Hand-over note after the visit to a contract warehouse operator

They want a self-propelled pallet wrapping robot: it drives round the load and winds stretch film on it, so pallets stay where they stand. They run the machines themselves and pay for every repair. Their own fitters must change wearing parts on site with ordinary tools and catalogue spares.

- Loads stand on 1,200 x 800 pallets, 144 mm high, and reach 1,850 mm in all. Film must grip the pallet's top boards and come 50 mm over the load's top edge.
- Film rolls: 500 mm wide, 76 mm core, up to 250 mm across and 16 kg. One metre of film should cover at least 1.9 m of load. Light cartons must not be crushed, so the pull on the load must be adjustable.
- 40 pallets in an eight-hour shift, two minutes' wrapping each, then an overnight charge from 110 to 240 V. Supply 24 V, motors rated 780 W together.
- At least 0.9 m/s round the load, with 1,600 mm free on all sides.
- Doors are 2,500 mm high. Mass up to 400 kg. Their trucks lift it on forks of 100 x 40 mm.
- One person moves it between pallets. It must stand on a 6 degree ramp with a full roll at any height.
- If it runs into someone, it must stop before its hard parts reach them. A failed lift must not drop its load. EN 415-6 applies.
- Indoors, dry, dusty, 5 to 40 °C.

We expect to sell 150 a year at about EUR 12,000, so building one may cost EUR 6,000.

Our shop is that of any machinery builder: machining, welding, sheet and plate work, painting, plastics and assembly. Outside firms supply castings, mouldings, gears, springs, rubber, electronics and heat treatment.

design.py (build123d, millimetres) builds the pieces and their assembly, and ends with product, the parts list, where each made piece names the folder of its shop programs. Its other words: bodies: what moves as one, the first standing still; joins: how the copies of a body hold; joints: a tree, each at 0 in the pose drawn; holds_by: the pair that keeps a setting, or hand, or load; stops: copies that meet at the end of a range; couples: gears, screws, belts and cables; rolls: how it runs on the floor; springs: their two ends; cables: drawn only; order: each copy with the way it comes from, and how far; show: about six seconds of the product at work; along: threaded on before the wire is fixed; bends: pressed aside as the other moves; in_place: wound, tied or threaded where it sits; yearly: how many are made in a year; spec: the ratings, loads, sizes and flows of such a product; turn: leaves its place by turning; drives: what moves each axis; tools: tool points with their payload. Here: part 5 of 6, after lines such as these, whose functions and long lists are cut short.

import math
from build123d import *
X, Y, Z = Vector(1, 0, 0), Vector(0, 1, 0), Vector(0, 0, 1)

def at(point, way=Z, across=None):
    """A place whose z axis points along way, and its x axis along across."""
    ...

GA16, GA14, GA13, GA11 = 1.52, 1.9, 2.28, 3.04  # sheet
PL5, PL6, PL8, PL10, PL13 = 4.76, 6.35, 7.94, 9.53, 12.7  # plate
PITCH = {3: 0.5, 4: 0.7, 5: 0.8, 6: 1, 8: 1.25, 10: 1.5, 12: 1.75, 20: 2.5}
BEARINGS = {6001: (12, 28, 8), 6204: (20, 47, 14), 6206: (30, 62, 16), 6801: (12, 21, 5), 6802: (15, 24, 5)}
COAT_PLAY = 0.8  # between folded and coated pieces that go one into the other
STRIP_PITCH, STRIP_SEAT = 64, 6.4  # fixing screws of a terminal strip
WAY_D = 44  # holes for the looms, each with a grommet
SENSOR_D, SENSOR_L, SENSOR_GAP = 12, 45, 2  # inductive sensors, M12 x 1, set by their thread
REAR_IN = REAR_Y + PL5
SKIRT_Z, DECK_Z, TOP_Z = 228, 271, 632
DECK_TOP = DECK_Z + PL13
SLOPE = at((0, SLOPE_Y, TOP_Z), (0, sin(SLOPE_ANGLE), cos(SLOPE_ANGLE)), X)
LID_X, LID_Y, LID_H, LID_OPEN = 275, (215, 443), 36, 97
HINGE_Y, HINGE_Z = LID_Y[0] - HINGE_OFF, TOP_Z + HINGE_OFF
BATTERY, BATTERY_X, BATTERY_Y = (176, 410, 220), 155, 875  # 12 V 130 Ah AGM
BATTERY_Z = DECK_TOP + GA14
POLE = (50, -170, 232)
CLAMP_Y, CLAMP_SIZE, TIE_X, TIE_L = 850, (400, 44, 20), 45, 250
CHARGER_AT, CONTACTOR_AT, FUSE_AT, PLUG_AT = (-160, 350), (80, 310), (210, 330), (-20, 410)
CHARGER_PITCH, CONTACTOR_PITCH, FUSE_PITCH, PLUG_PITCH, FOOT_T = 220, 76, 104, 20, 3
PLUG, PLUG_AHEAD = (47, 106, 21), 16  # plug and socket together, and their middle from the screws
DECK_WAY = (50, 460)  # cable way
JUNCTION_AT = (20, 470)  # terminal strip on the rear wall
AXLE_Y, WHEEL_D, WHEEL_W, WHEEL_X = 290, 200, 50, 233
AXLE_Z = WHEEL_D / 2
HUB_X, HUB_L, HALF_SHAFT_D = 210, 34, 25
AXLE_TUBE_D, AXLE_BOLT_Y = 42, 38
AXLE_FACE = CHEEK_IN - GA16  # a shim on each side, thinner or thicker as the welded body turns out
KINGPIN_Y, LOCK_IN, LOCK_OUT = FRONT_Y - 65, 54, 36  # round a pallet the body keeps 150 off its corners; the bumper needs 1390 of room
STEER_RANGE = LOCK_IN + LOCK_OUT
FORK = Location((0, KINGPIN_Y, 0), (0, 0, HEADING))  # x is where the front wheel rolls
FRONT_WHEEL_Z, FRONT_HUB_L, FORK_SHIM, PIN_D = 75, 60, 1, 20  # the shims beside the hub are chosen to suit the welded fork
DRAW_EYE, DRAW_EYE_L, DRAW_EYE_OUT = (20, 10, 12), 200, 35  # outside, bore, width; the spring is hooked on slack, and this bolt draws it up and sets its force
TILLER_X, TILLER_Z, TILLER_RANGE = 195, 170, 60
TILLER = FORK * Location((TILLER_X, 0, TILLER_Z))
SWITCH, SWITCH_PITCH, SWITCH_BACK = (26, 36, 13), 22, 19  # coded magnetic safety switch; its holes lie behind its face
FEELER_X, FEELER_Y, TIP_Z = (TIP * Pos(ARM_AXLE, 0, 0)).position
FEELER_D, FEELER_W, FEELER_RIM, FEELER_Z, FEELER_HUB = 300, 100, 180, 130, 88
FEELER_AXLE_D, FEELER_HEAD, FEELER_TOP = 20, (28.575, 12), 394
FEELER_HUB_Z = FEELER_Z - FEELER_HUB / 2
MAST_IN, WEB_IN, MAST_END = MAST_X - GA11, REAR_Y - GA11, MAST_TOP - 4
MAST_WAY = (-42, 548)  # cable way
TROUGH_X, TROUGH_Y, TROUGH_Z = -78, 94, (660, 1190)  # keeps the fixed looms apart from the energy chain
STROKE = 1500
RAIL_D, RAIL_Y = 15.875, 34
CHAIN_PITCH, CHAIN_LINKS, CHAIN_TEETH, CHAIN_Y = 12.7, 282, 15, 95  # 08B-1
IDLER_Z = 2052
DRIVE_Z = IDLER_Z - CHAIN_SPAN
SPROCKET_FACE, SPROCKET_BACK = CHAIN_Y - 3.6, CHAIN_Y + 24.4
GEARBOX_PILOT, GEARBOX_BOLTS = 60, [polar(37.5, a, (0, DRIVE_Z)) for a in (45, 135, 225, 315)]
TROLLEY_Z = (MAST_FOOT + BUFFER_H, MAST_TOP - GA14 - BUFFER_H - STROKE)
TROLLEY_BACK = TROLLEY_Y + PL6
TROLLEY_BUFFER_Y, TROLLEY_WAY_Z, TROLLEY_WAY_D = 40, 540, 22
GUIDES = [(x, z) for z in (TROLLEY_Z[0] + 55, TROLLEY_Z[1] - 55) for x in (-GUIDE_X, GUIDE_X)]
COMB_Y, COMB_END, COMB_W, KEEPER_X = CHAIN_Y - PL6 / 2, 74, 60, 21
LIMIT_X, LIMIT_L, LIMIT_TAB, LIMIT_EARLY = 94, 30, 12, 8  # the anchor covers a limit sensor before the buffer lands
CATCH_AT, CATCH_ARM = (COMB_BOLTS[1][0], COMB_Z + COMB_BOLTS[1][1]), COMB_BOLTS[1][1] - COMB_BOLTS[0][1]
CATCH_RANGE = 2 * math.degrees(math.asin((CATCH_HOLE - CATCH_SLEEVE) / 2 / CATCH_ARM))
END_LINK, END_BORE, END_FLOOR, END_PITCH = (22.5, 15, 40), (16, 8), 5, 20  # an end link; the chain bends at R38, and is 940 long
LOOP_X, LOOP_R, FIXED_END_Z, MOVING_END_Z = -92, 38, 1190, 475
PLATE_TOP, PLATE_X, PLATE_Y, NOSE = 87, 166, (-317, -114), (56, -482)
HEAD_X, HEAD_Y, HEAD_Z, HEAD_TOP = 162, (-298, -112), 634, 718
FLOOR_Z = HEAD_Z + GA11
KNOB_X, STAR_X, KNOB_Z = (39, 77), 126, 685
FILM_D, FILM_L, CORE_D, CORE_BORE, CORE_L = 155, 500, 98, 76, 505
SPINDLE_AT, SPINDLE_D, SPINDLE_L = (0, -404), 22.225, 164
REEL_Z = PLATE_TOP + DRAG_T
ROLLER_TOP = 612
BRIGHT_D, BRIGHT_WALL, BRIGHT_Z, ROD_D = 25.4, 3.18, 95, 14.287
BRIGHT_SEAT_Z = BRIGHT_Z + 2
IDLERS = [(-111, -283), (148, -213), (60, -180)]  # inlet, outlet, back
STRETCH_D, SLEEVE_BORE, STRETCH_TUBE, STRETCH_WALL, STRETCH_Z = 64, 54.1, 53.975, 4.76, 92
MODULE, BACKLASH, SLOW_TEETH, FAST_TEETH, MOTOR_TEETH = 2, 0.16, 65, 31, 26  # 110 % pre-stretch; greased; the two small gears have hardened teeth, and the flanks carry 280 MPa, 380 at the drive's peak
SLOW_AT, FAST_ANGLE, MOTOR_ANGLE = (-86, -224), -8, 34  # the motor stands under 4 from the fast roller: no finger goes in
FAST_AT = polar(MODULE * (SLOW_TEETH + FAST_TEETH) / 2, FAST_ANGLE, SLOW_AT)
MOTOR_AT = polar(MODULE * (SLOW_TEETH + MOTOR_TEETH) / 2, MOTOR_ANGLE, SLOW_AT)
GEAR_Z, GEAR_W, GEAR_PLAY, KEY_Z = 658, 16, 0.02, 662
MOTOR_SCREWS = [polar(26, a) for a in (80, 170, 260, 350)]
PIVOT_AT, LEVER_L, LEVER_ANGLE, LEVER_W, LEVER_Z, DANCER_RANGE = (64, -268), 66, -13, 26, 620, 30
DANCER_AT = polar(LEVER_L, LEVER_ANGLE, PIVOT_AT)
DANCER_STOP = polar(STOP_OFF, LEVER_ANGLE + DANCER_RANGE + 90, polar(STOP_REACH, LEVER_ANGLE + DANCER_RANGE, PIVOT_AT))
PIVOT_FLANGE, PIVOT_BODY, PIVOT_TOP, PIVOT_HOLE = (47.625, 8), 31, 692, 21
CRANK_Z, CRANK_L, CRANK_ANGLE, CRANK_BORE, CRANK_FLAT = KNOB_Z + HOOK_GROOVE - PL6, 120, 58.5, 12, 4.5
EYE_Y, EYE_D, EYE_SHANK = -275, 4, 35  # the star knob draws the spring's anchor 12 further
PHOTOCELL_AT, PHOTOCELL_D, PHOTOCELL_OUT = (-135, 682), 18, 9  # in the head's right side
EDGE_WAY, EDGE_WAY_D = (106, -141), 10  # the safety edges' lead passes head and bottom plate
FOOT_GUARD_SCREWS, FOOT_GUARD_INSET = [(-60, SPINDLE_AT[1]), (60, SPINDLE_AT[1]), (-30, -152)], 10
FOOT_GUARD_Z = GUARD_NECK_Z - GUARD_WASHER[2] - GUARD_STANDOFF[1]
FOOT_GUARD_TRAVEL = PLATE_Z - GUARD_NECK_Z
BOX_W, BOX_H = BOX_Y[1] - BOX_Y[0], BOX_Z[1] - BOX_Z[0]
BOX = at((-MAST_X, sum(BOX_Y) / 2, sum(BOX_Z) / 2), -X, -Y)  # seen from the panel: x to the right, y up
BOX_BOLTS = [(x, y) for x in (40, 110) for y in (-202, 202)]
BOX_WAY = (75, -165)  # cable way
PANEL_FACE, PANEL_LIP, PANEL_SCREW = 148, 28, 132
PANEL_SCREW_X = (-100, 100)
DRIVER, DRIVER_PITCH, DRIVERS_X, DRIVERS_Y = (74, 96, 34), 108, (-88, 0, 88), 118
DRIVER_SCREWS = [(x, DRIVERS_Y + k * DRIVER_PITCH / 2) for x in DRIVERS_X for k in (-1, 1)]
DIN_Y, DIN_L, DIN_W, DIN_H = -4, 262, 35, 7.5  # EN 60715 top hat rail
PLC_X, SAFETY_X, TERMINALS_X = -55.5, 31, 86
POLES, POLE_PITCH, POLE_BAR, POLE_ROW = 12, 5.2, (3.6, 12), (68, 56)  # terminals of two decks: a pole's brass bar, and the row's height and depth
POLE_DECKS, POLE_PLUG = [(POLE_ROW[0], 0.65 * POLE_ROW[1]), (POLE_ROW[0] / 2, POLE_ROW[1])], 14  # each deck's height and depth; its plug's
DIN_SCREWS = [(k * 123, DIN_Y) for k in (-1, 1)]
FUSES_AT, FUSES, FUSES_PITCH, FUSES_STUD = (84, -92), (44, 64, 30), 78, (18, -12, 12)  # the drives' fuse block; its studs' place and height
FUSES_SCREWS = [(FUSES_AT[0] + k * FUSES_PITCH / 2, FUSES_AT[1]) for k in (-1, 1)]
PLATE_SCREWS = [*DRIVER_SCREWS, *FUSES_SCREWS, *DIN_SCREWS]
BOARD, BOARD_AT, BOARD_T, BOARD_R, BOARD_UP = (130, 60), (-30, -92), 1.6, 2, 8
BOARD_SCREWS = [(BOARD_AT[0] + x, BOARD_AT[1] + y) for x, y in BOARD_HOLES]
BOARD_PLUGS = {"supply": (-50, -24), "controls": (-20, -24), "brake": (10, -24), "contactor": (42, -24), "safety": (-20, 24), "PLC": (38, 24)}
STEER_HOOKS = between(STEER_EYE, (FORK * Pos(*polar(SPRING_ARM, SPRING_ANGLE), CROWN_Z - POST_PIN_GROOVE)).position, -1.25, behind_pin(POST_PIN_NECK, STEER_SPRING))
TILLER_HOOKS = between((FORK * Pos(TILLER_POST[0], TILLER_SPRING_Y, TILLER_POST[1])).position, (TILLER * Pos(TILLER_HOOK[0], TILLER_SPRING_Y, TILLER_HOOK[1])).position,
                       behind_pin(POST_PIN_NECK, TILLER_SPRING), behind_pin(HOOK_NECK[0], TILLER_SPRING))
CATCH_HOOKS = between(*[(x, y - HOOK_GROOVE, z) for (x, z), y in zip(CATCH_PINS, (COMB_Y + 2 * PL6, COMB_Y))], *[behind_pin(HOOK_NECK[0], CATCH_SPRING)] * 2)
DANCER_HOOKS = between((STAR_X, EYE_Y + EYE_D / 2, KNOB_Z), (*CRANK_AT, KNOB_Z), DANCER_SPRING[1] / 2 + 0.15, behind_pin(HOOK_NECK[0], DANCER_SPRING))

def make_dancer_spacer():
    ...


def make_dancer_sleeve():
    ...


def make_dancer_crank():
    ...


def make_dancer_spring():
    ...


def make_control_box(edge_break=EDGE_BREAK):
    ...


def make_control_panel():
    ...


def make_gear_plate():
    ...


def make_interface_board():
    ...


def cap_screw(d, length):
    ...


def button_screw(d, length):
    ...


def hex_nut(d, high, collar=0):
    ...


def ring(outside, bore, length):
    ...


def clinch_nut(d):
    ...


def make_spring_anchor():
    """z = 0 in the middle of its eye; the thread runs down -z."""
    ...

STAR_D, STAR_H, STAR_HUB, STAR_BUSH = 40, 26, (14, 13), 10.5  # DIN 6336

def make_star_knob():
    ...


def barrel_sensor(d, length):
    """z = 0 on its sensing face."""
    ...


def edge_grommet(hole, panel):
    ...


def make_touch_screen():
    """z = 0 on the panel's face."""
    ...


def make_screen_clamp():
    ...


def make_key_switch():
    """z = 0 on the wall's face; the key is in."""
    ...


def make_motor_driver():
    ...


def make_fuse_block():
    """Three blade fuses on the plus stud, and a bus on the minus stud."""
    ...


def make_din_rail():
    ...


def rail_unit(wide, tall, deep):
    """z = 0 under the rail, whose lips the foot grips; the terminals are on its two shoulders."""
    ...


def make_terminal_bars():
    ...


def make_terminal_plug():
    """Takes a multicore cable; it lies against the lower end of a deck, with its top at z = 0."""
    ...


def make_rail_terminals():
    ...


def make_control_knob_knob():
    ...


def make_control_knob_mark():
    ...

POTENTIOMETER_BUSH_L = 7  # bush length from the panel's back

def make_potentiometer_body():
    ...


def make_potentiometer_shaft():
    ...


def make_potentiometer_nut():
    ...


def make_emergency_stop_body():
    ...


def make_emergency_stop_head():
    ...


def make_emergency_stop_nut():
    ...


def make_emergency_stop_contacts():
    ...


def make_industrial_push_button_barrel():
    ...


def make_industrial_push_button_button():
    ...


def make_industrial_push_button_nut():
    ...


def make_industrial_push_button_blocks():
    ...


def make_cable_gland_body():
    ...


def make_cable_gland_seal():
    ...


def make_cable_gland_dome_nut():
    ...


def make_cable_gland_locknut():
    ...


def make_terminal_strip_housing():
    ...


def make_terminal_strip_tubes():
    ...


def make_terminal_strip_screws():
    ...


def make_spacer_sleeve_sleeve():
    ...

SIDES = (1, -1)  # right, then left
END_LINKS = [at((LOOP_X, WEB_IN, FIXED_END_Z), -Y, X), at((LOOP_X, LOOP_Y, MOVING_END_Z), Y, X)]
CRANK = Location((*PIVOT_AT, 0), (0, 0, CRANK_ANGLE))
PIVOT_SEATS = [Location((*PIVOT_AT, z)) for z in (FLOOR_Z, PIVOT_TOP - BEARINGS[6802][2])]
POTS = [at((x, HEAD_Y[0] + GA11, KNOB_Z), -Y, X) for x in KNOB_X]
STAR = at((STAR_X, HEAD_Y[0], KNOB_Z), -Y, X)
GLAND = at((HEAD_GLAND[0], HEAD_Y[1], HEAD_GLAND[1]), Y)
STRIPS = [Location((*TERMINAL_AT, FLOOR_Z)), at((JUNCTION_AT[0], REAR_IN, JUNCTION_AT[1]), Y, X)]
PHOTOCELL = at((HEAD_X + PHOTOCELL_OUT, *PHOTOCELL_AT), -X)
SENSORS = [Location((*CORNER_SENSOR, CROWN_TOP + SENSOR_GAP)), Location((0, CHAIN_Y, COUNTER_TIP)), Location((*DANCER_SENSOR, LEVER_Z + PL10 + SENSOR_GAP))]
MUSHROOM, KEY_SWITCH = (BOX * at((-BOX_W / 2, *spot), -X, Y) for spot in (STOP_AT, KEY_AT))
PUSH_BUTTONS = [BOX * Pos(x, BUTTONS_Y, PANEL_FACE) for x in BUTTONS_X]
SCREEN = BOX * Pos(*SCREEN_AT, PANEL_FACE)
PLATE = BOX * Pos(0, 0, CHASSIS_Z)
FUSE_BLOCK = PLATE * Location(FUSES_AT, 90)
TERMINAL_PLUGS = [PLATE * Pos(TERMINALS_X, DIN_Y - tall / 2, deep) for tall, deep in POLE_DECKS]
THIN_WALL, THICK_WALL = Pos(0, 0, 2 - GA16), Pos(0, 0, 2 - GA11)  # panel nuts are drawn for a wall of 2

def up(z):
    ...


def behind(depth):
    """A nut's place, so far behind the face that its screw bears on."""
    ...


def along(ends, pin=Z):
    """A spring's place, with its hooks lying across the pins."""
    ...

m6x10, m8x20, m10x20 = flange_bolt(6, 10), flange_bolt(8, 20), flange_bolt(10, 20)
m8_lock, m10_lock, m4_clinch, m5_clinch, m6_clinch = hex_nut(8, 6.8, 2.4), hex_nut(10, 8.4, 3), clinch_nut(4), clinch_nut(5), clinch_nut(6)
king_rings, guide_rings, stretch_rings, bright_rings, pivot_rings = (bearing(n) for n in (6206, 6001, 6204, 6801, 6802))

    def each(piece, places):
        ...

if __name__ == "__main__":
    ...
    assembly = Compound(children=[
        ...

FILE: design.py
        *each(pivot_rings[1], PIVOT_SEATS),  # Dancer bearing outer
        CRANK * up(PIVOT_TOP) * make_dancer_spacer(),  # Dancer spacer-1
        CRANK * up(FLOOR_Z + BEARINGS[6802][2]) * make_dancer_sleeve(),  # Dancer sleeve-1
        CRANK * up(CRANK_Z) * make_dancer_crank(),  # Dancer crank-1
        CRANK * up(CRANK_Z + PL6) * m6x10,  # Crank bolt-1
        at((*DANCER_STOP, HEAD_Z - BRIGHT_SEAT_Z + PLATE_TOP), -Z) * button_screw(8, 25),  # Stop screw-1
        Location((*DANCER_STOP, FLOOR_Z)) * m8_lock,  # Stop nut-1
        along(DANCER_HOOKS) * make_dancer_spring(),  # Dancer spring-1
        at((STAR_X, EYE_Y, KNOB_Z), Y, X) * make_spring_anchor(),  # Spring anchor-1
        STAR * make_star_knob(),  # Star knob-1
        STAR * ring(STAR_BUSH, 8, STAR_H),  # Star knob bush-1
        SENSORS[2] * barrel_sensor(SENSOR_D, LIMIT_L),  # Dancer sensor-1
        # electrics of the head
        *each(make_potentiometer_body(), POTS),  # Potentiometer
        *each(make_potentiometer_shaft(), POTS),  # Potentiometer shaft
        *each(make_potentiometer_nut(), [pot * THICK_WALL.inverse() for pot in POTS]),  # Potentiometer nut
        *each(make_control_knob_knob(), [pot * up(POTENTIOMETER_BUSH_L) for pot in POTS]),  # Control knob
        *each(make_control_knob_mark(), [pot * up(POTENTIOMETER_BUSH_L) for pot in POTS]),  # Knob mark
        PHOTOCELL * barrel_sensor(PHOTOCELL_D, 55),  # Photocell-1
        *each(hex_nut(PHOTOCELL_D, 4), [PHOTOCELL * up(z) for z in (PHOTOCELL_OUT - 4, PHOTOCELL_OUT + GA11)]),  # Photocell nut
        GLAND * make_cable_gland_body(),  # Gland body-1
        GLAND * make_cable_gland_seal(),  # Gland seal-1
        GLAND * make_cable_gland_dome_nut(),  # Gland dome-1
        GLAND * THICK_WALL * make_cable_gland_locknut(),  # Gland nut-1
        Location((*EDGE_WAY, FLOOR_Z)) * edge_grommet(EDGE_WAY_D, GA11),  # Head grommet-1
        *each(make_terminal_strip_housing(), STRIPS),  # Terminal strip
        *each(make_terminal_strip_tubes(), STRIPS),  # Terminal tubes
        *each(make_terminal_strip_screws(), STRIPS),  # Terminal screws
        *each(cap_screw(2.5, 10), [strip * Pos(side * STRIP_PITCH / 2, 0, STRIP_SEAT) for strip in STRIPS for side in SIDES]),  # Strip screw
        # control box
        BOX * make_control_box(),  # Control box-1
        *each(m6x10, [BOX * Pos(*spot, GA16) for spot in BOX_BOLTS]),  # Box bolt
        *each(m6_clinch, [BOX * Pos(*spot) * behind(GA11) for spot in BOX_BOLTS]),  # Box nut
        BOX * Pos(*BOX_WAY, GA16) * edge_grommet(WAY_D, GA16 + GA11),  # Box grommet-1
        BOX * make_gear_plate(),  # Gear plate-1
        *each(m4_clinch, [PLATE * Pos(*spot) * behind(GA13) for spot in PLATE_SCREWS]),  # Plate nut
        *each(clinch_nut(3), [PLATE * Pos(*spot) * behind(GA13) for spot in BOARD_SCREWS]),  # Board nut
        FUSE_BLOCK * make_fuse_block(),  # Fuse block-1
        *each(button_screw(4, 8), [PLATE * Pos(*spot, FOOT_T) for spot in FUSES_SCREWS]),  # Block screw
        *each(make_motor_driver(), [PLATE * Pos(x, DRIVERS_Y) for x in DRIVERS_X]),  # Motor driver
        *each(button_screw(4, 8), [PLATE * Pos(*spot, FOOT_T) for spot in DRIVER_SCREWS]),  # Driver screw
        PLATE * Pos(0, DIN_Y) * make_din_rail(),  # DIN rail-1
        *each(button_screw(4, 6), [PLATE * Pos(*spot, 1) for spot in DIN_SCREWS]),  # Rail screw
        PLATE * Pos(PLC_X, DIN_Y) * rail_unit(125, 90, 65),  # PLC-1
        PLATE * Pos(SAFETY_X, DIN_Y) * rail_unit(45, 96, 90),  # Safety controller-1
        PLATE * Pos(TERMINALS_X, DIN_Y) * make_rail_terminals(),  # Rail terminals-1
        PLATE * Pos(TERMINALS_X, DIN_Y) * make_terminal_bars(),  # Terminal bars-1
        *each(make_terminal_plug(), TERMINAL_PLUGS),  # Terminal plug
        PLATE * Pos(*BOARD_AT, BOARD_UP) * make_interface_board(),  # Interface board-1
        *each(make_spacer_sleeve_sleeve(), [PLATE * Pos(*spot) for spot in BOARD_SCREWS]),  # Board spacer
        *each(cap_screw(3, 14), [PLATE * Pos(*spot, BOARD_UP + BOARD_T) for spot in BOARD_SCREWS]),  # Board screw
        BOX * make_control_panel(),  # Control panel-1
        *each(m5_clinch, [BOX * at((x, side * (BOX_H / 2 - 2 * GA16 - COAT_PLAY / 2), PANEL_SCREW), -Y * side) for side in SIDES for x in PANEL_SCREW_X]),  # Panel nut
        *each(button_screw(5, 10), [BOX * at((x, side * BOX_H / 2, PANEL_SCREW), Y * side) for side in SIDES for x in PANEL_SCREW_X]),  # Panel screw
        SCREEN * make_touch_screen(),  # Touch screen-1
        SCREEN * make_screen_clamp(),  # Screen clamp-1
        KEY_SWITCH * make_key_switch(),  # Key switch-1
        KEY_SWITCH * up(-GA16 - 5) * ring(28, 22, 5),  # Key switch nut-1
        *each(make_industrial_push_button_barrel(), PUSH_BUTTONS),  # Button barrel
        *each(make_industrial_push_button_button(), PUSH_BUTTONS),  # Push button
        *each(make_industrial_push_button_nut(), [button * up(0.4) for button in PUSH_BUTTONS]),  # Button nut
        *each(make_industrial_push_button_blocks(), PUSH_BUTTONS),  # Button contacts
        MUSHROOM * make_emergency_stop_body(),  # Stop button body-1
        MUSHROOM * make_emergency_stop_head(),  # Stop button head-1
        MUSHROOM * THIN_WALL * make_emergency_stop_nut(),  # Stop button nut-1
        MUSHROOM * make_emergency_stop_contacts(),  # Stop button contacts-1
    ])


# ================================================================ product
GREY, DARK, GREEN, BLACK, ZINC = "#bccad2 paint", "#44494c paint", "#3cc653 paint", "black paint", "zinc steel"
SHEET, MILD, FREE, C45, POM, ALU = "steel DC01", "mild steel S235", "free-cutting steel 11SMnPb30", "steel C45", "acetal (POM)", "aluminium 6061-T6"


def made(material, finish, *names, **words):
    return {name: {"folder": name.lower().replace(" ", "_"), "material": material, "finish": finish, **words} for name in names}


def standard(size, *names, **words):
    return {name: {"bought": size, **words} for name in names}


def unit(title, *parts, **words):
    """The parts of one bought unit, each as (name, material, finish, grams, its threads)."""
    return {name: {"bought": title, "material": material, "finish": finish, "grams": grams, **({"threads": threads} if threads else {}), **words} for name, material, finish, grams, *threads in parts}


def thread(male, d, start, end, pitch=None):
    start, end = ([0, 0, p] if isinstance(p, (int, float)) else list(p) for p in (start, end))
    return {"male": male, "d": d, "pitch": pitch or PITCH[d], "from": start, "to": end}


def flanged(d, length, grams, *names):
    title = f"hex flange bolt M{d} x {length}, class 8.8, zinc plated, DIN 6921, with locking patch"
    return unit(title, *[(name, "steel, class 8.8", ZINC, grams, thread(True, d, -2 * PITCH[d], -length)) for name in names])


def key(width, high, length, grams, name):
    return unit(f"parallel key DIN6885 A {width} x {high} x {length}, steel C45", (name, C45, "bright steel", grams))


def no(name, *numbers):
    return [f"{name}-{n}" for n in numbers]


def every(name, count):
    return no(name, *range(1, count + 1))


def one(*names):
    return [f"{name}-1" for name in names]


def shaft_end(*numbers):
    return no("End washer", *numbers) + no("End bolt", *numbers)


def buffer(n):
    return no("Buffer stud", n) + no("Buffer rubber", n) + no("Buffer face", n)


def rings(name, n):
    return no(f"{name} bearing inner", n) + no(f"{name} bearing outer", n)


def joined(how, first, *others):
    return [[first, other, how] for other in others]


def xyz(place, *point):
    return [round(v, 3) for v in (place * Pos(*point)).position]


def way_of(place, way):
    return [round(v, 5) for v in (place * Pos(way)).position - place.position]

def hinge(name, on, point, axis, **words):
    return {"name": name, "type": "hinge", "on": on, "moves": name, "at": list(point), "axis": list(axis), **words}


def put(copies, way=None, travel=40):
    step = {"put": [copies] if isinstance(copies, str) else copies}
    return step if way is None else {**step, "from": list(way), "travel": travel}


def lead(copies, *moves):
    """A way in of several straight moves, given from the place outward."""
    return {**put(copies), "path": [list(move) for move in moves]}


def group(name, *steps):
    return {"group": name, "steps": list(steps)}


def cap_shaft(n, way):
    return [put(no("End washer", n), way, 10), put(no("End bolt", n), way, 25)]


def bright_roller(n):
    return [put(no("Roller rod", n)), put(no("Bright roller", n), Z, 530), put(rings("Roller", 2 * n - 1), -Z, 15), put(rings("Roller", 2 * n), Z, 15)]


def turns(length, d):
    return round(360 * length / (math.pi * d))


def film(length):
    """What the rollers turn while so much stretched film leaves the carriage."""
    fed = length * FAST_TEETH / SLOW_TEETH
    idle = turns(length, BRIGHT_D)
    return {"reel": -turns(fed, FILM_D), "inlet roller": turns(fed, BRIGHT_D), "fast roller": turns(length, STRETCH_D), "back roller": -idle, "dancer roller": idle, "outlet roller": -idle}


def cable(d, colour, *runs):
    """Each run is a body and its points; a point may bring its direction."""
    through = [[body, list(p[:3]), *[list(way) for way in p[3:]]] for body, *points in runs for p in points]
    return {"d": d, "finish": f"{colour} rubber", "through": through}


def on(place, x, y, z, way=None):
    return (*xyz(place, x, y, z), *([] if way is None else [way_of(place, way)]))


def in_box(x, y, z, way=None):
    return on(BOX, x, y, z, way)


def terminal(n):
    """On the upper end of a pole: 0 to 11 are the lower deck, 12 to 23 the upper."""
    tall, deep = POLE_DECKS[n // POLES]
    return on(PLATE, TERMINALS_X + (n % POLES - (POLES - 1) / 2) * POLE_PITCH, DIN_Y + tall / 2 - 5, deep, Z)


def to_plc(n, k):
    """From a pole, over the safety controller's shoulder, to the PLC's input k."""
    x, y, z = PLC_X + 56 - 5 * k, 46 + 1.2 * k, 90 + 2.2 * k
    return cable(2, "blue", ("frame", terminal(n), in_box(52, y, z, -X), in_box(x + 22, y, z, -X), in_box(x, DIN_Y + 38, 62, -Z)))


def to_safety(n, k):
    x = SAFETY_X + 18 - 6 * k
    return cable(2, "yellow", ("frame", terminal(n), in_box(x + 20, 32 + 2 * k, 104 + 3 * k, -X), in_box(x, DIN_Y + 42, 78, -Z)))


def to_board(n, plug, z):
    return cable(2, "grey", ("frame", terminal(n), in_box(64 + 2 * n, -10, z, -Y), in_box(56, -75, z), on_board(plug, -Z)))


def fuse_stud(plus):
    return on(FUSE_BLOCK, FUSES_STUD[1], plus * FUSES_STUD[0], FUSES[2] + FUSES_STUD[2], Z)


def feed(n, plus):
    """From the fuse block, past the end of the rail, to driver n."""
    x, z = 126 + 3.5 * plus, 68 - 7 * n
    outlet = on(FUSE_BLOCK, FUSES[0] / 2 - 6, plus * FUSES_STUD[0] + 8 * (1 - n), FUSES[2], Z)
    return cable(5, "red" if plus > 0 else "black", ("frame", outlet, in_box(x, -45, z, Y), in_box(x, 25, z, Y), in_box(DRIVERS_X[n] + 22, 49 - 3 * plus, z - 8, -X), in_box(DRIVERS_X[n] - 10 - 5 * plus, 70, 42, Y)))


def on_board(plug, way):
    return in_box(BOARD_AT[0] + BOARD_PLUGS[plug][0] + 2.5, BOARD_AT[1] + BOARD_PLUGS[plug][1], 42, way)


def out_of_box(a, b):
    """Through the box's grommet into the mast; a and b place the cable in the bore."""
    return in_box(BOX_WAY[0] + a, BOX_WAY[1] + b, 12, -Z), in_box(BOX_WAY[0] + a, BOX_WAY[1] + b, -8, -Z)


def riser(a, b):
    """From the box down the trough in the mast, and through the rear wall into the body."""
    y, (x, z) = xyz(BOX, BOX_WAY[0] + a, 0, 0)[1], MAST_WAY
    trough = [(b - 62, y + 22, height, -Z) for height in TROUGH_Z[::-1]]
    return *out_of_box(a, b), *trough, (b - 56, y + 8, 595, -Z), (x + b, WEB_IN - 4, z + a, Y), (x + b, REAR_IN + 8, z + a, Y)


def energy_chain(side):
    """From the box to the energy chain's fixed end; and from its moving end out through the mast's slot."""
    x, bore, half = 4 * side, END_FLOOR + END_BORE[1] / 2, END_LINK[2] / 2
    fixed, moving = [[(LOOP_X + x, xyz(link, 0, 0, bore)[1], link.position.Z + k * half, Z * way) for k in (-way, way)] for link, way in zip(END_LINKS, (-1, 1))]
    return (*out_of_box(x, 13), (LOOP_X + x, 122 - x, 1270), *fixed), (*moving, (-55, 58, 540 + x, X), (x, TROLLEY_BACK + 4, TROLLEY_WAY_Z, -Y), (x, -8, TROLLEY_WAY_Z, -Y))


def through_deck(a, b):
    return (DECK_WAY[0] + a, DECK_WAY[1] + b, DECK_TOP + 12, -Z), (DECK_WAY[0] + a, DECK_WAY[1] + b, DECK_Z - 6, -Z)


def junction(n):
    """Leaves a pole of the body's terminal strip."""
    return on(STRIPS[1], 8 * n - 44, 7, 3.4, Y), (JUNCTION_AT[0] + 8 * n - 44, REAR_IN + 30, JUNCTION_AT[1] - 24, Y), (JUNCTION_AT[0] + 8 * n - 44, 270, JUNCTION_AT[1] - 26, Y)


def pole(side, outer):
    return side * (BATTERY_X + outer * POLE[0]), POLE_Y, BATTERY_Z + POLE[2]


def contactor_stud(live):
    return CONTACTOR_AT[0], CONTACTOR_AT[1] + 15 * live, DECK_TOP + 76


def plug_end(plus, ahead):
    """At the battery plug, on the batteries' side (1) or the robot's (-1)."""
    return PLUG_AT[0] + 10 * plus, PLUG_AT[1] + PLUG_AHEAD + ahead * PLUG[1] / 2, DECK_TOP + PLUG[2] / 2, -Y


POLE_Y = BATTERY_Y + POLE[1]
AHEAD, ACROSS = Vector(way_of(FORK, X)), Vector(way_of(FORK, Y))
SLOPE_UP = Vector(way_of(SLOPE, Z))
TERMINAL_SPOTS = [(8 * k - 44, y) for k in range(12) for y in (-4.2, 4.2)]
(SIGNALS_DOWN, SIGNALS_OUT), (POWER_DOWN, POWER_OUT) = energy_chain(-1), energy_chain(1)
TRANSAXLE = "differential transaxle with permanent-magnet motor 24 V 400 W, 30:1, spring brake 24 V 4 N m with release lever"
LIFT_MOTOR = "worm gear motor 24 V 180 W, 100:1, self-locking, with a hexagon on the worm"
FILM_MOTOR = "planetary gear motor 24 V 200 W, 430 rpm, 4.2 N m"

product = {
    "name": "Self-propelled pallet wrapping robot",
    "yearly": 150,
    "pieces": {
        **made(MILD, GREY, "Deck", threads=[thread(False, 8, (side * TIE_X, CLAMP_Y, PL13), (side * TIE_X, CLAMP_Y, 0)) for side in SIDES]),
        **made(MILD, GREY, "Rear wall", "Right side", "Left side", "Front wall", "Top plate", "Fork pocket", "Apron", "Axle cheek", "Bumper hanger", "Switch shelf", "Stop lug", "Anchor lug"),
        **made(MILD, GREY, "Fork crown", "Fork cheek", "Tiller lug", "Tiller rest", "Spring post", "Kingpin", "Tiller boss", "Tiller leg", "Tiller shaft", "Handlebar", "Tube cap"),
        **made(MILD, GREY, "Arm flange", "Arm stub", "Arm low tube", "Arm slant tube", "Arm tip tube", "Crush sleeve"),
        **made(MILD, GREY, "Mast body", inside=DARK),
        **made(MILD, GREY, "Mast foot", "Guide rail", "Counter tab", "Limit tab", "Draw lug", "Mast doubler", "Catch rack"),  # the rails are masked, and greased
        **made(SHEET, DARK, "Chain guard"),
        **made(MILD, GREY, "Bottom plate", "Carriage post", "Post cap", "Back plate", "Carriage lug", "Head", "Dancer link"),
        **made(SHEET, GREY, "Battery tray", "Cover strip", "Mast cap", "Loom trough", "Cable shield", "Control box", "Control panel", "Gear plate"),
        **made(SHEET, GREEN, "Lid", "Bonnet", "Head cover"),
        **made(SHEET, BLACK, "Foot guard"),
        **made(MILD, BLACK, "Trolley plate", "Trolley tongue", "Chain anchor", "Link bracket"),
        **made(SHEET, ZINC, "Axle shim"),
        **made(MILD, ZINC, "Battery clamp", "Bumper plate", "Chain comb", "Catch pawl", "Chain keeper", "Dancer lever", "Dancer shaft", "Dancer crank", "Stretch tube"),
        **made(FREE, ZINC, "Kingpin housing", "Inner spacer", "Outer spacer", "End washer", "Guard post", "Guide stud", "Spindle", "Stretch stub", "Roller rod", "Roller foot", "Dancer foot", "Dancer spacer", "Dancer sleeve", "Catch sleeve"),
        **made(FREE, "blackened steel", "Roller collar", "Dancer collar"),
        **made(C45, ZINC, "Fork pin", "Idler stud", "Stretch shaft"),
        **made(C45, ZINC, "Feeler axle", threads=[thread(True, FEELER_AXLE_D, FEELER_TOP - FEELER_HUB_Z, FEELER_HUB - 4)]),
        **made(C45, "blackened steel", "Slow gear", "Fast gear", "Motor gear"),
        **made(ALU, "aluminium", "Bright roller", "Bearing carrier", "Dancer housing"),
        **made(POM, "white plastic", "Guide wheel", "Core hub", "Skid"),
        **made("spring steel", ZINC, "Steering spring", "Dancer spring", "Tiller spring", "Catch spring", "Drag spring"),
        **made("rubber NBR", "#303030 rubber", "Stretch sleeve"),
        **made("PP", "black plastic", "Bumper hoop"),
        **made("cork", "cork", "Drag washer"),
        **made("FR4", "green plastic", "Interface board"),
        **made(MILD, GREY, "Lock lug", "Tiller stop"),
        **flanged(6, 10, 7.1, "Crank bolt", "Bonnet bolt", "Strip bolt", "Cap bolt", "Box bolt"),
        **flanged(6, 20, 9.3, "Gearbox bolt", "Bumper bolt"),
        **flanged(8, 20, 17.1, "End bolt", "Housing bolt", "Arm bolt"),
        **flanged(8, 35, 23, "Comb bolt"),
        **flanged(10, 20, 27.6, "Axle bolt", "Head bolt"),
        **flanged(10, 25, 30.7, "Mast bolt", "Stud bolt"),
        **flanged(10, 35, 36.9, "Lug bolt"),
        # screws that have neither patch nor lock nut go in with medium threadlocker
        **standard("ISO4017 M8x55", "Draw bolt"),
        **standard("ISO4762 M2.5x10", "Strip screw"),
        **standard("ISO4762 M3x14", "Board screw"),
        **standard("ISO4762 M4x16", "Station screw"),
        **standard("ISO4762 M4x20", "Switch screw"),
        **standard("ISO4762 M4x30", "Plug screw"),
        **standard("ISO4762 M5x12", "Deck screw", "Earth screw"),
        **standard("ISO4762 M8x16", "Skid screw"),
        **standard("ISO7380 M4x6", "Rail screw"),
        **standard("ISO7380 M4x8", "Cover screw", "Driver screw", "Clip screw", "Block screw", "End link screw"),
        **standard("ISO7380 M4x10", "Housing screw"),
        **standard("ISO7380 M4x16", "Magnet screw"),
        **standard("ISO7380 M5x10", "Panel screw"),
        **standard("ISO7380 M5x12", "Motor screw"),
        **standard("ISO7380 M5x25", "Carrier screw"),
        **standard("ISO7380 M6x12", "Post screw"),
        **standard("ISO7380 M8x12", "Guide screw"),
        **standard("ISO7380 M8x16", "Stud screw"),
        **standard("ISO7380 M8x25", "Stub screw", "Stop screw"),
        **standard("ISO7380 M8x35", "Rod screw"),
        **standard("ISO7380 M10x30", "Spindle screw"),
        **standard("ISO10642 M5x10", "Hinge screw", "Lid screw", finish=ZINC),
        **standard("ISO10642 M8x20", "Link screw"),
        **standard("ISO10642 M8x25", "Lever screw"),
        **standard("ISO4026 M6x10", "Set screw"),
        **standard(f"ROD M8x{TIE_L}", "Tie rod"),
        **standard("ISO2338 4x12", "Carrier dowel"),
        **standard("ISO2338 6x12", "Post dowel"),
        **standard("ISO2338 8x20", "Dancer pivot"),
        **standard("ISO7040 M8", "Tie nut", "Buffer nut", "Comb nut", "Stop nut"),
        **standard("ISO7040 M10", "Mast nut", "Lug nut"),
        **standard("ISO7040 M12", "Idler nut"),
        **standard("ISO4032 M10", "Eye nut"),
        **standard("ISO4032 M20", "Height nut"),
        **standard("ISO4035 M20", "Hub nut"),
        **standard("ISO4035 M12x1", "Sensor nut"),
        **standard("CLINCH M3", "Board nut"),
        **standard("CLINCH M4", "Cover nut", "Plate nut"),
        **standard("CLINCH M5", "Lid nut", "Hinge nut", "Panel nut", "Carrier nut"),
        **standard("CLINCH M6", "Bonnet nut", "Strip nut", "Cap nut", "Box nut"),
        **standard("STANDOFF M6x14", "Guard standoff"),
        **standard("ORING 70x3", "Grip ring"),
        **unit("shim ring 20 x 28 x 1, steel, DIN 988", ("Wheel shim", "steel strip, cold rolled", "steel", 2.4)),
        **unit("shim ring 25 x 35 x 1, steel, DIN 988", ("Drag shim", "steel strip, cold rolled", "steel", 3.7)),
        **unit("grooved pin with neck 8 x 25, for a spring's hook, DIN 1469, zinc plated", ("Hook pin", ZINC, ZINC, 9)),
        **unit("swing bolt M10 x 200, threaded to the eye, DIN 444, class 8.8", ("Draw eye", "steel, class 8.8", ZINC, 138, thread(True, 10, -14, -DRAW_EYE_L))),
        **unit("threaded rivet insert M4, zinc plated, as set in a wall of 2.4", ("Station nut", ZINC, ZINC, 1.1, thread(False, 4, -4.2, -8.7))),
        **standard("ISO7089 M5", "Earth washer"),  # on bare metal
        **standard("ISO7089 M6", "Guard washer"),
        **standard("ISO7089 M8", "Guide washer", "Skid washer"),
        **standard("ISO7089 M12", "Idler washer"),
        **standard("BEARING 6001", "Guide bearing inner", "Guide bearing outer"),
        **standard("BEARING 6204", "Stretch bearing inner", "Stretch bearing outer"),
        **standard("BEARING 6801", "Roller bearing inner", "Roller bearing outer"),
        **standard("BEARING 6802", "Dancer bearing inner", "Dancer bearing outer"),
        **unit("ball bearing 6206-2RS, 30 x 62 x 16", ("Kingpin bearing inner", "bearing steel", "steel", 70), ("Kingpin bearing outer", "bearing steel", "steel", 130)),
        **key(8, 7, 25, 10.2, "Wheel key"),
        **key(6, 6, 20, 5.29, "Lift key"),
        **key(6, 6, 14, 3.59, "Roller key"),
        **key(5, 5, 16, 2.93, "Motor key"),
        **unit(TRANSAXLE,
               ("Transaxle", "aluminium", "black paint", 15000, *[thread(False, 10, (side * AXLE_FACE, k * AXLE_BOLT_Y, 0), (side * (AXLE_FACE - 12), k * AXLE_BOLT_Y, 0)) for side in SIDES for k in SIDES]),
               ("Half shaft", C45, "steel", 550, thread(False, 8, HUB_L - 0.5, HUB_L - 17.5))),
        **unit("solid rubber drive wheel 200 x 50, bore 25 with keyway, 250 kg", ("Rear wheel centre", "cast iron", BLACK, 1900), ("Rear tyre", "rubber", "#3a3b38 rubber", 800)),
        **unit("pneumatic wheel 300 x 100, ribbed, steel rim, ball bearings, bore 20",
               ("Feeler tyre", "rubber", "#22221e rubber", 1100), ("Feeler rim", "steel", ZINC, 900), ("Feeler bearings", "bearing steel", "steel", 300)),
        **unit("polyurethane wheel 150 x 50, bore 20, ball-bearing, cast iron, 600 kg",
               ("Front wheel centre", "cast iron", "grey paint", 1779), ("Front wheel tread", "polyurethane", "red", 264), ("Front wheel bearings", "bearing steel", "steel", 246)),
        **unit(LIFT_MOTOR,
               ("Lift motor", "aluminium", "grey paint", 5600, *[thread(False, 6, (x, 0, z - DRIVE_Z), (x, 16, z - DRIVE_Z)) for x, z in GEARBOX_BOLTS]),
               ("Lift shaft", C45, "steel", 600, thread(False, 8, SPROCKET_BACK - SPROCKET_FACE - 0.5, SPROCKET_BACK - SPROCKET_FACE - 17.5))),
        **unit(FILM_MOTOR,
               ("Film motor", "steel", DARK, 3000, *[thread(False, 5, (x, y, 0), (x, y, -12)) for x, y in MOTOR_SCREWS]),
               ("Film motor shaft", C45, "steel", 170)),
        **unit("sprocket 08B-1, 15 teeth, bore 20, keyway 6", ("Lift sprocket", C45, "steel", 341, thread(False, 6, (22.5, 0, 14), (10, 0, 14)), thread(False, 6, (0, 22.5, 14), (0, 10, 14)))),
        **unit("idler sprocket 08B-1, 15 teeth, with ball bearing, bore 12", ("Idler sprocket", C45, ZINC, 130), ("Idler race", "bearing steel", "steel", 45)),
        **unit(f"roller chain 08B-1, lift chain of {CHAIN_LINKS} pitches", ("Lift chain", "steel", "blackened steel", 2500)),
        **unit("rubber buffer mount 30 x 20 M8, stud 20 mm and tapped hole",
               ("Buffer stud", ZINC, ZINC, 18.4, thread(True, 8, 0, -20)), ("Buffer face", ZINC, ZINC, 13.2, thread(False, 8, 20, 13))),
        **unit("rubber buffer mount 30 x 20 M8, stud 20 mm and tapped hole", ("Buffer rubber", "rubber, 55 shore a", "black", 12.7), flexible=True),
        **unit("rubber buffer mount 40 x 40 M8, stud 23 mm and tapped hole",
               ("Lock buffer stud", ZINC, ZINC, 28, thread(True, 8, 0, -23)), ("Lock buffer face", ZINC, ZINC, 22.2, thread(False, 8, 40, 32))),
        **unit("rubber buffer mount 40 x 40 M8, stud 23 mm and tapped hole", ("Lock buffer rubber", "rubber, 55 shore a", "black", 50.7), flexible=True),
        **unit("flanged plain bush 20 x 23 x 16.5, flange 30, plastic", ("Tiller bush", "filled pa6 with solid lubricant", "dark grey plastic", 3.06)),
        **unit("shoulder screw 8 x 16, M6, ISO 7379, 12.9", ("Guard screw", "alloy steel 12.9", "blackened steel", 13.5, thread(True, 6, -2.6, -11))),
        **unit("polyamide hinge 48 x 48, black, for M5 countersunk screws", ("Hinge base", "pa6", "black plastic", 14), ("Hinge flap", "pa6", "black plastic", 9)),
        **unit("rubber handle grip for 22 mm tube", ("Grip", "rubber", "black rubber", 50)),
        **unit("star knob 40, M8 bush tapped through, DIN 6336", ("Star knob", "pa6, glass-filled", "black plastic", 15.5), ("Star knob bush", ZINC, ZINC, 7.4, thread(False, 8, 0, STAR_H))),
        **unit("tension spring anchor M8 x 40, eye 4", ("Spring anchor", ZINC, ZINC, 13, thread(True, 8, -6, -EYE_SHANK))),
        **unit("control knob for shaft 6 mm D, 25 x 17, black", ("Control knob", "abs", "matt black plastic", 4), ("Knob mark", "abs", "white plastic", 0.0037)),
        **unit("rotary potentiometer 16 mm, 10k linear, D shaft 20, M7",
               ("Potentiometer", ZINC, ZINC, 6.5, thread(True, 7, 1, 7, 0.75)), ("Potentiometer shaft", "aluminium", "aluminium", 1.6), ("Potentiometer nut", "nickel brass", "nickel", 0.8, thread(False, 7, 2, 4.5, 0.75))),
        **unit("AGM battery 12 V 130 Ah, M8 poles", ("Battery", "abs", "dark grey plastic", 38000)),
        **unit("battery charger 110-240 V to 24 V 15 A, 400 W, with output fuse and drive interlock contact", ("Charger", "aluminium", "black anodised", 2200)),
        **unit("DC contactor 24 V coil, 100 A, one pole", ("Contactor", "pa6", "black plastic", 400)),
        **unit("fuse holder with strip fuse 60 A and blade fuse 7.5 A", ("Main fuse", "pa6", "black plastic", 110)),
        **unit("battery plug and socket, 2 poles, 120 A", ("Battery plug", "pc", "red plastic", 170)),
        **unit("IEC appliance inlet C14, 10 A, with fuse, snap-in, 3 mm panel", ("Mains inlet", "pa6", "black plastic", 17)),
        **unit("insulating boot for an IEC C14 inlet", ("Inlet boot", "rubber", "black rubber", 15)),
        **unit("crimp ring terminal M5, blue, 1.5-2.5 mm2", ("Earth terminal", "copper, tinned", "tin", 0.76), ("Earth sleeve", "pvc", "blue plastic", 0.09)),
        **unit("self-adhesive rubber safety edge 180 x 15 x 25, 24 V, normally closed, 10 mm overtravel", ("Safety edge", "rubber", "black rubber", 50)),
        **unit("inductive proximity sensor M12 x 30, 24 V, PNP, normally closed, 4 mm", ("Limit sensor", "brass", "nickel", 18, thread(True, SENSOR_D, 0, LIMIT_L, 1))),
        **unit("coded magnetic safety switch 24 V, two channels, IP67, with its magnet",
               ("Bumper switch", "pbt", "black plastic", 25), ("Switch magnet", "pbt", "black plastic", 14, *[thread(False, 4, (k * SWITCH_PITCH / 2, 0, 0), (k * SWITCH_PITCH / 2, 0, 8)) for k in SIDES])),
        **unit("energy chain 16 x 10 inside, R38, 940 long, with its end links",
               ("End link", "pa6, glass-filled", "black plastic", 12, *[thread(False, 4, (0, k * END_PITCH / 2, 0), (0, k * END_PITCH / 2, END_FLOOR)) for k in SIDES])),
        **unit("inductive proximity sensor M12, 24 V, PNP, 4 mm", ("Counting sensor", "brass", "nickel", 25, thread(True, SENSOR_D, 0, SENSOR_L, 1))),
        **unit("analogue inductive sensor M12 x 30, 24 V, 0-10 V, side lead", ("Dancer sensor", "brass", "nickel", 18, thread(True, SENSOR_D, 0, LIMIT_L, 1))),
        **unit("diffuse photocell M18, 24 V, 1 m, with two nuts",
               ("Photocell", "pbt", "black plastic", 25, thread(True, PHOTOCELL_D, 0, 55, 1)), ("Photocell nut", "pbt", "black plastic", 1, thread(False, PHOTOCELL_D, 0, 4, 1))),
        **unit("hold-to-run button station 24 V, forward and reverse", ("Button station", "abs", "yellow plastic", 130)),
        **unit("cable gland M20 x 1.5, cable 7 to 13 mm, nylon, IP68",
               ("Gland body", "pa6", "light grey", 6.5, thread(True, 20, 1, -8, 1.5)), ("Gland seal", "rubber", "black", 2.1), ("Gland dome", "pa6", "light grey", 4.2), ("Gland nut", "pa6", "light grey", 2, thread(False, 20, -2, -8, 1.5))),
        **unit("edge grommet for a 10 mm hole", *[(f"{wall} grommet", "rubber", "black rubber", 1) for wall in ("Plate", "Head", "Tiller")], flexible=True),
        **unit("edge grommet for a 14 mm hole", ("Motor grommet", "rubber", "black rubber", 1.2), flexible=True),
        **unit("edge grommet for a 22 mm hole", ("Trolley grommet", "rubber", "black rubber", 2), flexible=True),
        **unit("nylon P-clip 5 mm, 10 wide, M4, black", ("Cable clip", "pa6", "black plastic", 0.6), flexible=True),
        **unit("edge grommet for a 44 mm hole", *[(f"{wall} grommet", "rubber", "black rubber", 8) for wall in ("Mast", "Deck", "Box")], flexible=True),
        **unit("terminal strip, 12 poles, 2.5 mm2, 450 V, 24 A",
               ("Terminal strip", "pa6", "white plastic", 10.6),
               ("Terminal tubes", "brass", "brass", 11.5, *[thread(False, 2.5, (x, y, 4.8), (x, y, 5.419), 0.45) for x, y in TERMINAL_SPOTS]),
               ("Terminal screws", ZINC, ZINC, 4.6, *[thread(True, 2.5, (x, y, 4.8), (x, y, 9.75), 0.45) for x, y in TERMINAL_SPOTS])),
        **unit("PWM motor driver 24 V, 30 A, 60 A peak, reversing, with ramps and an enable for each direction", ("Motor driver", "aluminium", "black anodised", 300)),
        **unit("blade fuse block 100 A with minus bus and M6 studs, fuses 30, 20 and 20 A", ("Fuse block", "pa6", "black plastic", 120)),
        **unit("top hat rail 35 x 7.5, EN 60715", ("DIN rail", "steel", ZINC, 90)),
        **unit("PLC 24 V, 14 inputs, 10 outputs, 4 analogue in, 3 analogue out, clips on a 35 mm rail", ("PLC", "abs", "dark grey plastic", 420)),
        **unit("configurable safety controller 24 V, 12 safe inputs, 4 safe outputs, clips on a 35 mm rail", ("Safety controller", "pa6", "yellow plastic", 250)),
        **unit("row of twelve double-deck terminals 2.5 mm2, with two keyed plugs of 12 poles, clips on a 35 mm rail",
               ("Rail terminals", "pa6", "grey plastic", 90), ("Terminal bars", "brass", "brass", 80), ("Terminal plug", "pa6", "grey plastic", 25)),
        **unit("round spacer M3 x 8, bore 3.2, outside 6, nylon", ("Board spacer", "pa6", "natural white nylon", 0.185)),
        **unit("touch screen 7 inch, 24 V 8 W, with its clamp frame", ("Touch screen", "abs", "black plastic", 600), ("Screen clamp", "pa6", "black plastic", 40)),
        **unit("ignition key switch 24 V 10 A, for a 22 mm hole",
               ("Key switch", "zinc alloy", "chrome", 60, thread(True, 22, 0, -16, 1.5)), ("Key switch nut", "zinc alloy", "chrome", 7, thread(False, 22, 0, 5, 1.5))),
        **unit("industrial push button 22 mm, momentary, flush, 1 NO",
               ("Button barrel", "pa66", "black plastic", 12, thread(True, 22, -1, -14, 1.5)), ("Button nut", "pa66", "grey plastic", 3, thread(False, 22, -2, -7, 1.5)),
               ("Push button", "pc", "green plastic", 2.5), ("Button contacts", "pa66", "grey plastic", 19)),
        **unit("emergency stop button 22 mm, 40 mm head, twist release, 2 NC",
               ("Stop button body", "pa6", "black plastic", 14, thread(True, 22, -13, -0.5, 1.5)), ("Stop button nut", "pa6", "grey plastic", 4, thread(False, 22, -8.122, -2.024, 1.5)),
               ("Stop button head", "pa6", "red plastic", 14), ("Stop button contacts", "pa6", "grey plastic", 28)),
        **unit("roll of stretch film 500 mm on a 76 mm core", ("Film roll", "LDPE", "#e6eeea plastic", 5200), ("Film core", "card", "#c9b9a2 card", 1000), prop=True),
    },
    "bodies": {
        "frame": [],
        **{name: no("Half shaft", n) + no("Wheel key", n) + no("Rear wheel centre", n) + no("Rear tyre", n) + shaft_end(n) for n, name in ((1, "right wheel"), (2, "left wheel"))},
        "steering": one("Kingpin", "Fork crown", "Tiller rest", "Inner spacer", "Front wheel bearings", "Arm flange", "Arm stub", "Arm low tube", "Arm slant tube", "Arm tip tube", "Crush sleeve", "Feeler axle", "Feeler bearings", "Hub nut")
        + every("Fork cheek", 2) + every("Fork pin", 2) + every("Kingpin bearing inner", 2) + every("Arm bolt", 4) + every("Height nut", 2) + every("Spring post", 2) + every("Wheel shim", 2)
        + no("Tube cap", 2) + no("Cable clip", 2) + no("Clip screw", 2) + buffer(1) + one("Buffer nut", "Stop lug", "Tiller stop", "Tiller spring") + shaft_end(3, 4, 5, 6, 7),
        "front wheel": one("Front wheel centre", "Front wheel tread"),
        "feeler wheel": one("Feeler tyre", "Feeler rim"),
        "tiller": one("Tiller boss", "Tiller leg", "Tiller lug", "Hook pin", "Tiller grommet", "Tiller shaft", "Handlebar", "Button station", "Tube cap") + every("Tiller bush", 2) + every("Grip", 2) + every("Station screw", 2) + every("Station nut", 2),
        "lid": one("Lid") + every("Hinge flap", 2) + every("Lid screw", 4) + every("Lid nut", 4),
        "lift sprocket": one("Lift shaft", "Lift key", "Lift sprocket") + shaft_end(8),
        "idler sprocket": one("Idler sprocket"),
        "carriage": one("Trolley plate", "Trolley tongue", "Chain anchor", "Link bracket", "Catch spring", "Bottom plate", "Back plate", "Carriage lug", "Cable shield", "Head", "Head cover")
        + one("Spindle", "Spindle screw", "Drag washer", "Drag shim", "Drag spring", "Film motor", "Dancer pivot", "Dancer housing", "Dancer spring", "Spring anchor", "Star knob", "Star knob bush", "Stop screw", "Stop nut", "Dancer sensor", "Photocell")
        + one("Gland body", "Gland seal", "Gland dome", "Gland nut", "Head grommet", "Plate grommet", "Motor grommet", "Trolley grommet", "Terminal strip", "Terminal tubes", "Terminal screws")
        + [copy for name in ("Carriage post", "Post cap", "Post dowel", "Head bolt", "Stretch stub", "Stub screw", "Stretch bearing inner", "Bearing carrier", "Dancer bearing outer",
                             "Potentiometer", "Potentiometer shaft", "Potentiometer nut", "Control knob", "Knob mark", "Photocell nut", "Strip screw") for copy in every(name, 2)]
        + [copy for name in ("Lug bolt", "Lug nut", "Safety edge", "Housing screw", "Roller rod", "Roller collar") for copy in every(name, 3)]
        + [copy for name in ("Guide stud", "Stud screw", "Guide washer", "Guide screw", "Cover screw", "Cover nut", "Roller foot", "Motor screw", "Carrier dowel") for copy in every(name, 4)]
        + [copy for name in ("Carrier screw", "Carrier nut", "Rod screw", "Roller bearing inner") for copy in every(name, 6)]
        + every("Guide bearing inner", 8) + no("Stretch bearing outer", 3, 4) + no("Sensor nut", 3) + buffer(3) + buffer(4) + no("Buffer nut", 3, 4) + shaft_end(9)
        + no("Hook pin", 3) + no("End link", 2) + no("End link screw", 3, 4),
        "fall catch": one("Chain comb", "Catch pawl", "Chain keeper") + every("Catch sleeve", 2) + every("Comb bolt", 2) + every("Comb nut", 2) + no("Hook pin", 2),
        **{f"guide wheel {n}": no("Guide wheel", n) + no("Guide bearing outer", 2 * n - 1, 2 * n) for n in (1, 2, 3, 4)},
        "reel": one("Core hub", "Grip ring", "Film core", "Film roll"),
        **{name: no("Bright roller", n) + no("Roller bearing outer", 2 * n - 1, 2 * n) for n, name in enumerate(("inlet roller", "outlet roller", "back roller", "dancer roller"), 1)},
        **{f"{name.lower()} roller": one(f"{name} gear") + no("Stretch tube", n) + no("Stretch sleeve", n) + no("Stretch shaft", n) + no("Roller key", n) + no("Stretch bearing outer", n) + no("Stretch bearing inner", n + 2) + shaft_end(9 + n)
           for n, name in ((1, "Slow"), (2, "Fast"))},
        "film motor": one("Film motor shaft", "Motor key", "Motor gear", "Set screw"),
        "dancer": one("Dancer lever", "Dancer link", "Dancer foot", "Dancer collar", "Lever screw", "Link screw", "Dancer shaft", "Dancer spacer", "Dancer sleeve", "Dancer crank", "Crank bolt")
        + no("Hook pin", 4) + no("Roller rod", 4) + no("Roller bearing inner", 7, 8) + every("Dancer bearing inner", 2),
        "foot guard": one("Foot guard") + every("Guard standoff", 3) + every("Guard washer", 3) + every("Guard screw", 3),
    },
    "joins": [
        *joined("weld", "Deck-1", *one("Rear wall", "Right side", "Left side", "Front wall", "Apron", "Anchor lug", "Lock lug"), *every("Fork pocket", 2), *every("Battery tray", 2), "Stop lug-2"),
        *[join for n, side in ((1, "Right side-1"), (2, "Left side-1")) for join in (
            *joined("weld", side, *one("Rear wall", "Front wall", "Top plate"), f"Fork pocket-{n}", f"Bumper hanger-{n}"),
            *joined("weld", f"Axle cheek-{n}", "Apron-1", f"Fork pocket-{n}"),
            *joined("weld", f"Bumper hanger-{n}", f"Switch shelf-{n}"),
            *joined("weld", f"Fork cheek-{n}", "Fork crown-1", "Tiller rest-1"),
            *joined("weld", f"Carriage post-{n}", "Bottom plate-1", "Back plate-1", f"Post cap-{n}"),
            *joined("press", f"Tiller bush-{n}", "Tiller boss-1"),
            *joined("press", f"Grip-{n}", "Handlebar-1"),
            *joined("press", f"Control knob-{n}", f"Potentiometer shaft-{n}"),
            *joined("press", f"Stretch tube-{n}", f"Stretch bearing outer-{n}"),
            *joined("press", f"Bearing carrier-{n}", *no("Carrier dowel", 2 * n - 1, 2 * n)),
            *joined("press", f"Post cap-{n}", f"Post dowel-{n}"),
            *joined("glue", f"Stretch tube-{n}", f"Stretch sleeve-{n}", f"Stretch shaft-{n}"),
            *joined("press", side, *no("Bonnet nut", *range(7 - 3 * n, 10 - 3 * n))),
        )],
        *joined("weld", "Rear wall-1", "Top plate-1"),
        *joined("weld", "Fork crown-1", "Kingpin-1", "Spring post-2", "Stop lug-1", "Tiller stop-1"),
        *joined("weld", "Fork cheek-1", "Spring post-1"),
        *joined("weld", "Tiller leg-1", "Tiller boss-1", "Tiller shaft-1", "Tiller lug-1"),
        *joined("weld", "Tiller shaft-1", "Handlebar-1", "Tube cap-1"),
        *joined("weld", "Arm stub-1", "Arm flange-1", "Arm low tube-1"),
        *joined("weld", "Arm slant tube-1", "Arm low tube-1", "Arm tip tube-1"),
        *joined("weld", "Arm tip tube-1", "Tube cap-2", "Crush sleeve-1"),
        *joined("weld", "Mast body-1", *one("Mast foot", "Counter tab", "Draw lug", "Mast doubler", "Catch rack", "Loom trough"), *every("Guide rail", 2), *every("Limit tab", 2)),
        *joined("weld", "Trolley plate-1", "Trolley tongue-1", "Chain anchor-1", "Link bracket-1"),
        *joined("weld", "Back plate-1", "Bottom plate-1", "Carriage lug-1"),
        *joined("weld", "Cable shield-1", "Carriage post-1", "Back plate-1"),
        *joined("weld", "Dancer lever-1", "Dancer shaft-1"),
        *joined("weld", "Control box-1", "Gear plate-1"),
        *joined("press", "Mast body-1", *every("Strip nut", 8), *every("Cap nut", 4), *every("Box nut", 4)),
        *joined("press", "Top plate-1", *every("Hinge nut", 4)),
        *joined("press", "Head-1", *every("Cover nut", 4), *every("Carrier nut", 6)),
        *joined("press", "Foot guard-1", *every("Guard standoff", 3)),
        *[[f"{plate}-1", f"Hook pin-{n}", "press"] for n, plate in enumerate(("Tiller lug", "Catch pawl", "Chain anchor", "Dancer crank"), 1)],
        *joined("press", "Gear plate-1", *every("Plate nut", 10), *every("Board nut", 6)),
        *joined("crimp", "Tiller shaft-1", *every("Station nut", 2)),
        *joined("press", "Lid-1", *every("Lid nut", 4)),
        *joined("press", "Control panel-1", *every("Panel nut", 4)),
        *joined("press", "Bottom plate-1", "Dancer pivot-1"),
        *joined("press", "Mains inlet-1", "Inlet boot-1"),
        *joined("press", "Kingpin housing-1", *every("Kingpin bearing outer", 2)),
        *joined("press", "Dancer housing-1", *every("Dancer bearing outer", 2)),
        *[join for n in (1, 2, 3, 4) for join in joined("press", f"Guide wheel-{n}", *no("Guide bearing outer", 2 * n - 1, 2 * n))],
        *[join for n in (1, 2, 3, 4) for join in joined("press", f"Bright roller-{n}", *no("Roller bearing outer", 2 * n - 1, 2 * n))],
        *joined("glue", "Bottom plate-1", "Drag washer-1", *every("Safety edge", 3)),
        *joined("linked", "Dancer spring-1", "Spring anchor-1"),
        *joined("rests", "Film core-1", "Core hub-1"),
        *joined("snap", "Mains inlet-1", "Left side-1"),
        *joined("snap", "DIN rail-1", *one("PLC", "Safety controller", "Rail terminals")),
    ],
    # The hoop's flexing, knobs, buttons, the brake's lever, and the settings of feeler height and force, chain, guide wheels and film tension stand as set, without joints
    "joints": [
        hinge("right wheel", "frame", (WHEEL_X, AXLE_Y, AXLE_Z), -X),
        hinge("left wheel", "frame", (-WHEEL_X, AXLE_Y, AXLE_Z), -X),
        hinge("steering", "frame", (0, KINGPIN_Y, DECK_TOP), Z, range=[0, STEER_RANGE]),
        hinge("front wheel", "steering", (0, KINGPIN_Y, FRONT_WHEEL_Z), ACROSS),
        hinge("feeler wheel", "steering", (FEELER_X, FEELER_Y, FEELER_Z), Z),
        hinge("tiller", "steering", TILLER.position, ACROSS, range=[0, TILLER_RANGE]),
        hinge("lid", "frame", (0, HINGE_Y, HINGE_Z), X, range=[0, LID_OPEN], holds_by="hand"),
        {"name": "lift", "type": "slide", "on": "frame", "moves": "carriage", "at": [0, RAIL_Y, sum(TROLLEY_Z) / 2], "axis": [0, 0, 1], "range": [0, STROKE]},
        hinge("lift sprocket", "frame", (0, CHAIN_Y, DRIVE_Z), -Y),
        hinge("idler sprocket", "frame", (0, CHAIN_Y, IDLER_Z), -Y),
        hinge("fall catch", "carriage", (CATCH_AT[0], COMB_Y, CATCH_AT[1]), -Y, range=[0, CATCH_RANGE], holds_by="load"),  # the chain's pull holds it at 0
        *[hinge(f"guide wheel {n}", "carriage", (x, RAIL_Y, z), Y) for n, (x, z) in enumerate(GUIDES, 1)],
        hinge("reel", "carriage", (*SPINDLE_AT, REEL_Z), Z),
        hinge("inlet roller", "carriage", (*IDLERS[0], ROLLER_TOP), Z),
        hinge("outlet roller", "carriage", (*IDLERS[1], ROLLER_TOP), Z),
        hinge("back roller", "carriage", (*IDLERS[2], ROLLER_TOP), Z),
        hinge("slow roller", "carriage", (*SLOW_AT, GEAR_Z), Z),
        hinge("fast roller", "carriage", (*FAST_AT, GEAR_Z), Z),
        hinge("film motor", "carriage", (*MOTOR_AT, GEAR_Z), Z),
        hinge("dancer", "carriage", (*PIVOT_AT, FLOOR_Z), Z, range=[0, DANCER_RANGE]),
        hinge("dancer roller", "dancer", (*DANCER_AT, ROLLER_TOP), Z),
        {"name": "foot guard", "type": "slide", "on": "carriage", "moves": "foot guard", "at": [*FOOT_GUARD_SCREWS[0], FOOT_GUARD_Z], "axis": [0, 0, 1], "range": [0, FOOT_GUARD_TRAVEL], "holds_by": "load"},  # it hangs by its weight, and may tilt as well
    ],
    "stops": [
        {"joint": "steering", "at": 0, "between": ["Fork crown-1", "Lock buffer rubber-1"]},
        {"joint": "steering", "at": STEER_RANGE, "between": ["Fork crown-1", "Buffer rubber-2"]},
        {"joint": "tiller", "at": 0, "between": ["Tiller leg-1", "Buffer face-1"]},
        {"joint": "tiller", "at": TILLER_RANGE, "between": ["Tiller leg-1", "Tiller rest-1"]},
        {"joint": "lid", "at": 0, "between": ["Lid-1", "Top plate-1"]},
        {"joint": "lid", "at": LID_OPEN, "between": ["Lid-1", "Mast body-1"]},
        {"joint": "lift", "at": 0, "between": ["Buffer face-3", "Mast foot-1"]},
        {"joint": "lift", "at": STROKE, "between": ["Buffer face-4", "Mast cap-1"]},
        {"joint": "dancer", "at": 0, "between": ["Dancer lever-1", "Roller foot-4"]},
        {"joint": "dancer", "at": DANCER_RANGE, "between": ["Dancer lever-1", "Roller foot-4"]},
        {"joint": "foot guard", "at": 0, "between": ["Guard screw-1", "Bottom plate-1"]},
        {"joint": "foot guard", "at": FOOT_GUARD_TRAVEL, "between": ["Guard washer-1", "Bottom plate-1"]},
        *[{"joint": "fall catch", "at": angle, "between": ["Catch sleeve-1", "Chain anchor-1"]} for angle in (0, CATCH_RANGE)],
    ],
    "couples": [
        {"follows": "lift sprocket", "drive": "lift", "ratio": 360 / (CHAIN_TEETH * CHAIN_PITCH), "between": ["Lift sprocket-1", "Chain comb-1"], "belt": "Lift chain-1"},
        {"follows": "idler sprocket", "drive": "lift sprocket", "between": ["Idler sprocket-1", "Lift sprocket-1"], "belt": "Lift chain-1"},
        {"follows": "slow roller", "drive": "fast roller", "ratio": -FAST_TEETH / SLOW_TEETH, "between": ["Slow gear-1", "Fast gear-1"]},
        {"follows": "film motor", "drive": "slow roller", "ratio": -SLOW_TEETH / MOTOR_TEETH, "between": ["Motor gear-1", "Slow gear-1"]},
        *[{"follows": f"guide wheel {n}", "drive": "lift", "friction": True, "between": [f"Guide wheel-{n}", f"Guide rail-{1 if x > 0 else 2}"]} for n, (x, _) in enumerate(GUIDES, 1)],
    ],
    "bends": [[edge, "Foot guard-1"] for edge in every("Safety edge", 3)],
    "springs": [
        {"copy": "Steering spring-1", "from": ["frame", list(STEER_HOOKS[0])], "to": ["steering", list(STEER_HOOKS[1])]},
        {"copy": "Dancer spring-1", "from": ["carriage", list(DANCER_HOOKS[0])], "to": ["dancer", list(DANCER_HOOKS[1])]},
        {"copy": "Tiller spring-1", "from": ["steering", list(TILLER_HOOKS[0])], "to": ["tiller", list(TILLER_HOOKS[1])]},
        {"copy": "Catch spring-1", "from": ["fall catch", list(CATCH_HOOKS[0])], "to": ["carriage", list(CATCH_HOOKS[1])]},
    ],
    "rolls": {"along": [0, 1, 0], "wheels": [["right wheel", "Rear tyre-1"], ["left wheel", "Rear tyre-2"]]},
    "drives": [
        *[{"joint": name, "by": ["Transaxle-1", f"Half shaft-{n}"], "rated": 15, "peak": 35, "speed": 600, "brake": True, "with": other}
          for n, name, other in ((1, "right wheel", "left wheel"), (2, "left wheel", "right wheel"))],
        {"joint": "lift", "by": ["Lift motor-1", "Lift shaft-1"], "rated": 800, "peak": 1600, "speed": 95, "brake": True},  # the brake is the self-locking worm
        {"joint": "fast roller", "by": ["Film motor-1", "Film motor shaft-1"], "rated": 4, "peak": 10, "speed": 2170, "brake": False},
    ],
    "tools": [{"on": "Core hub-1", "at": [*SPINDLE_AT, REEL_Z + CORE_L / 2], "payload_kg": 16}],
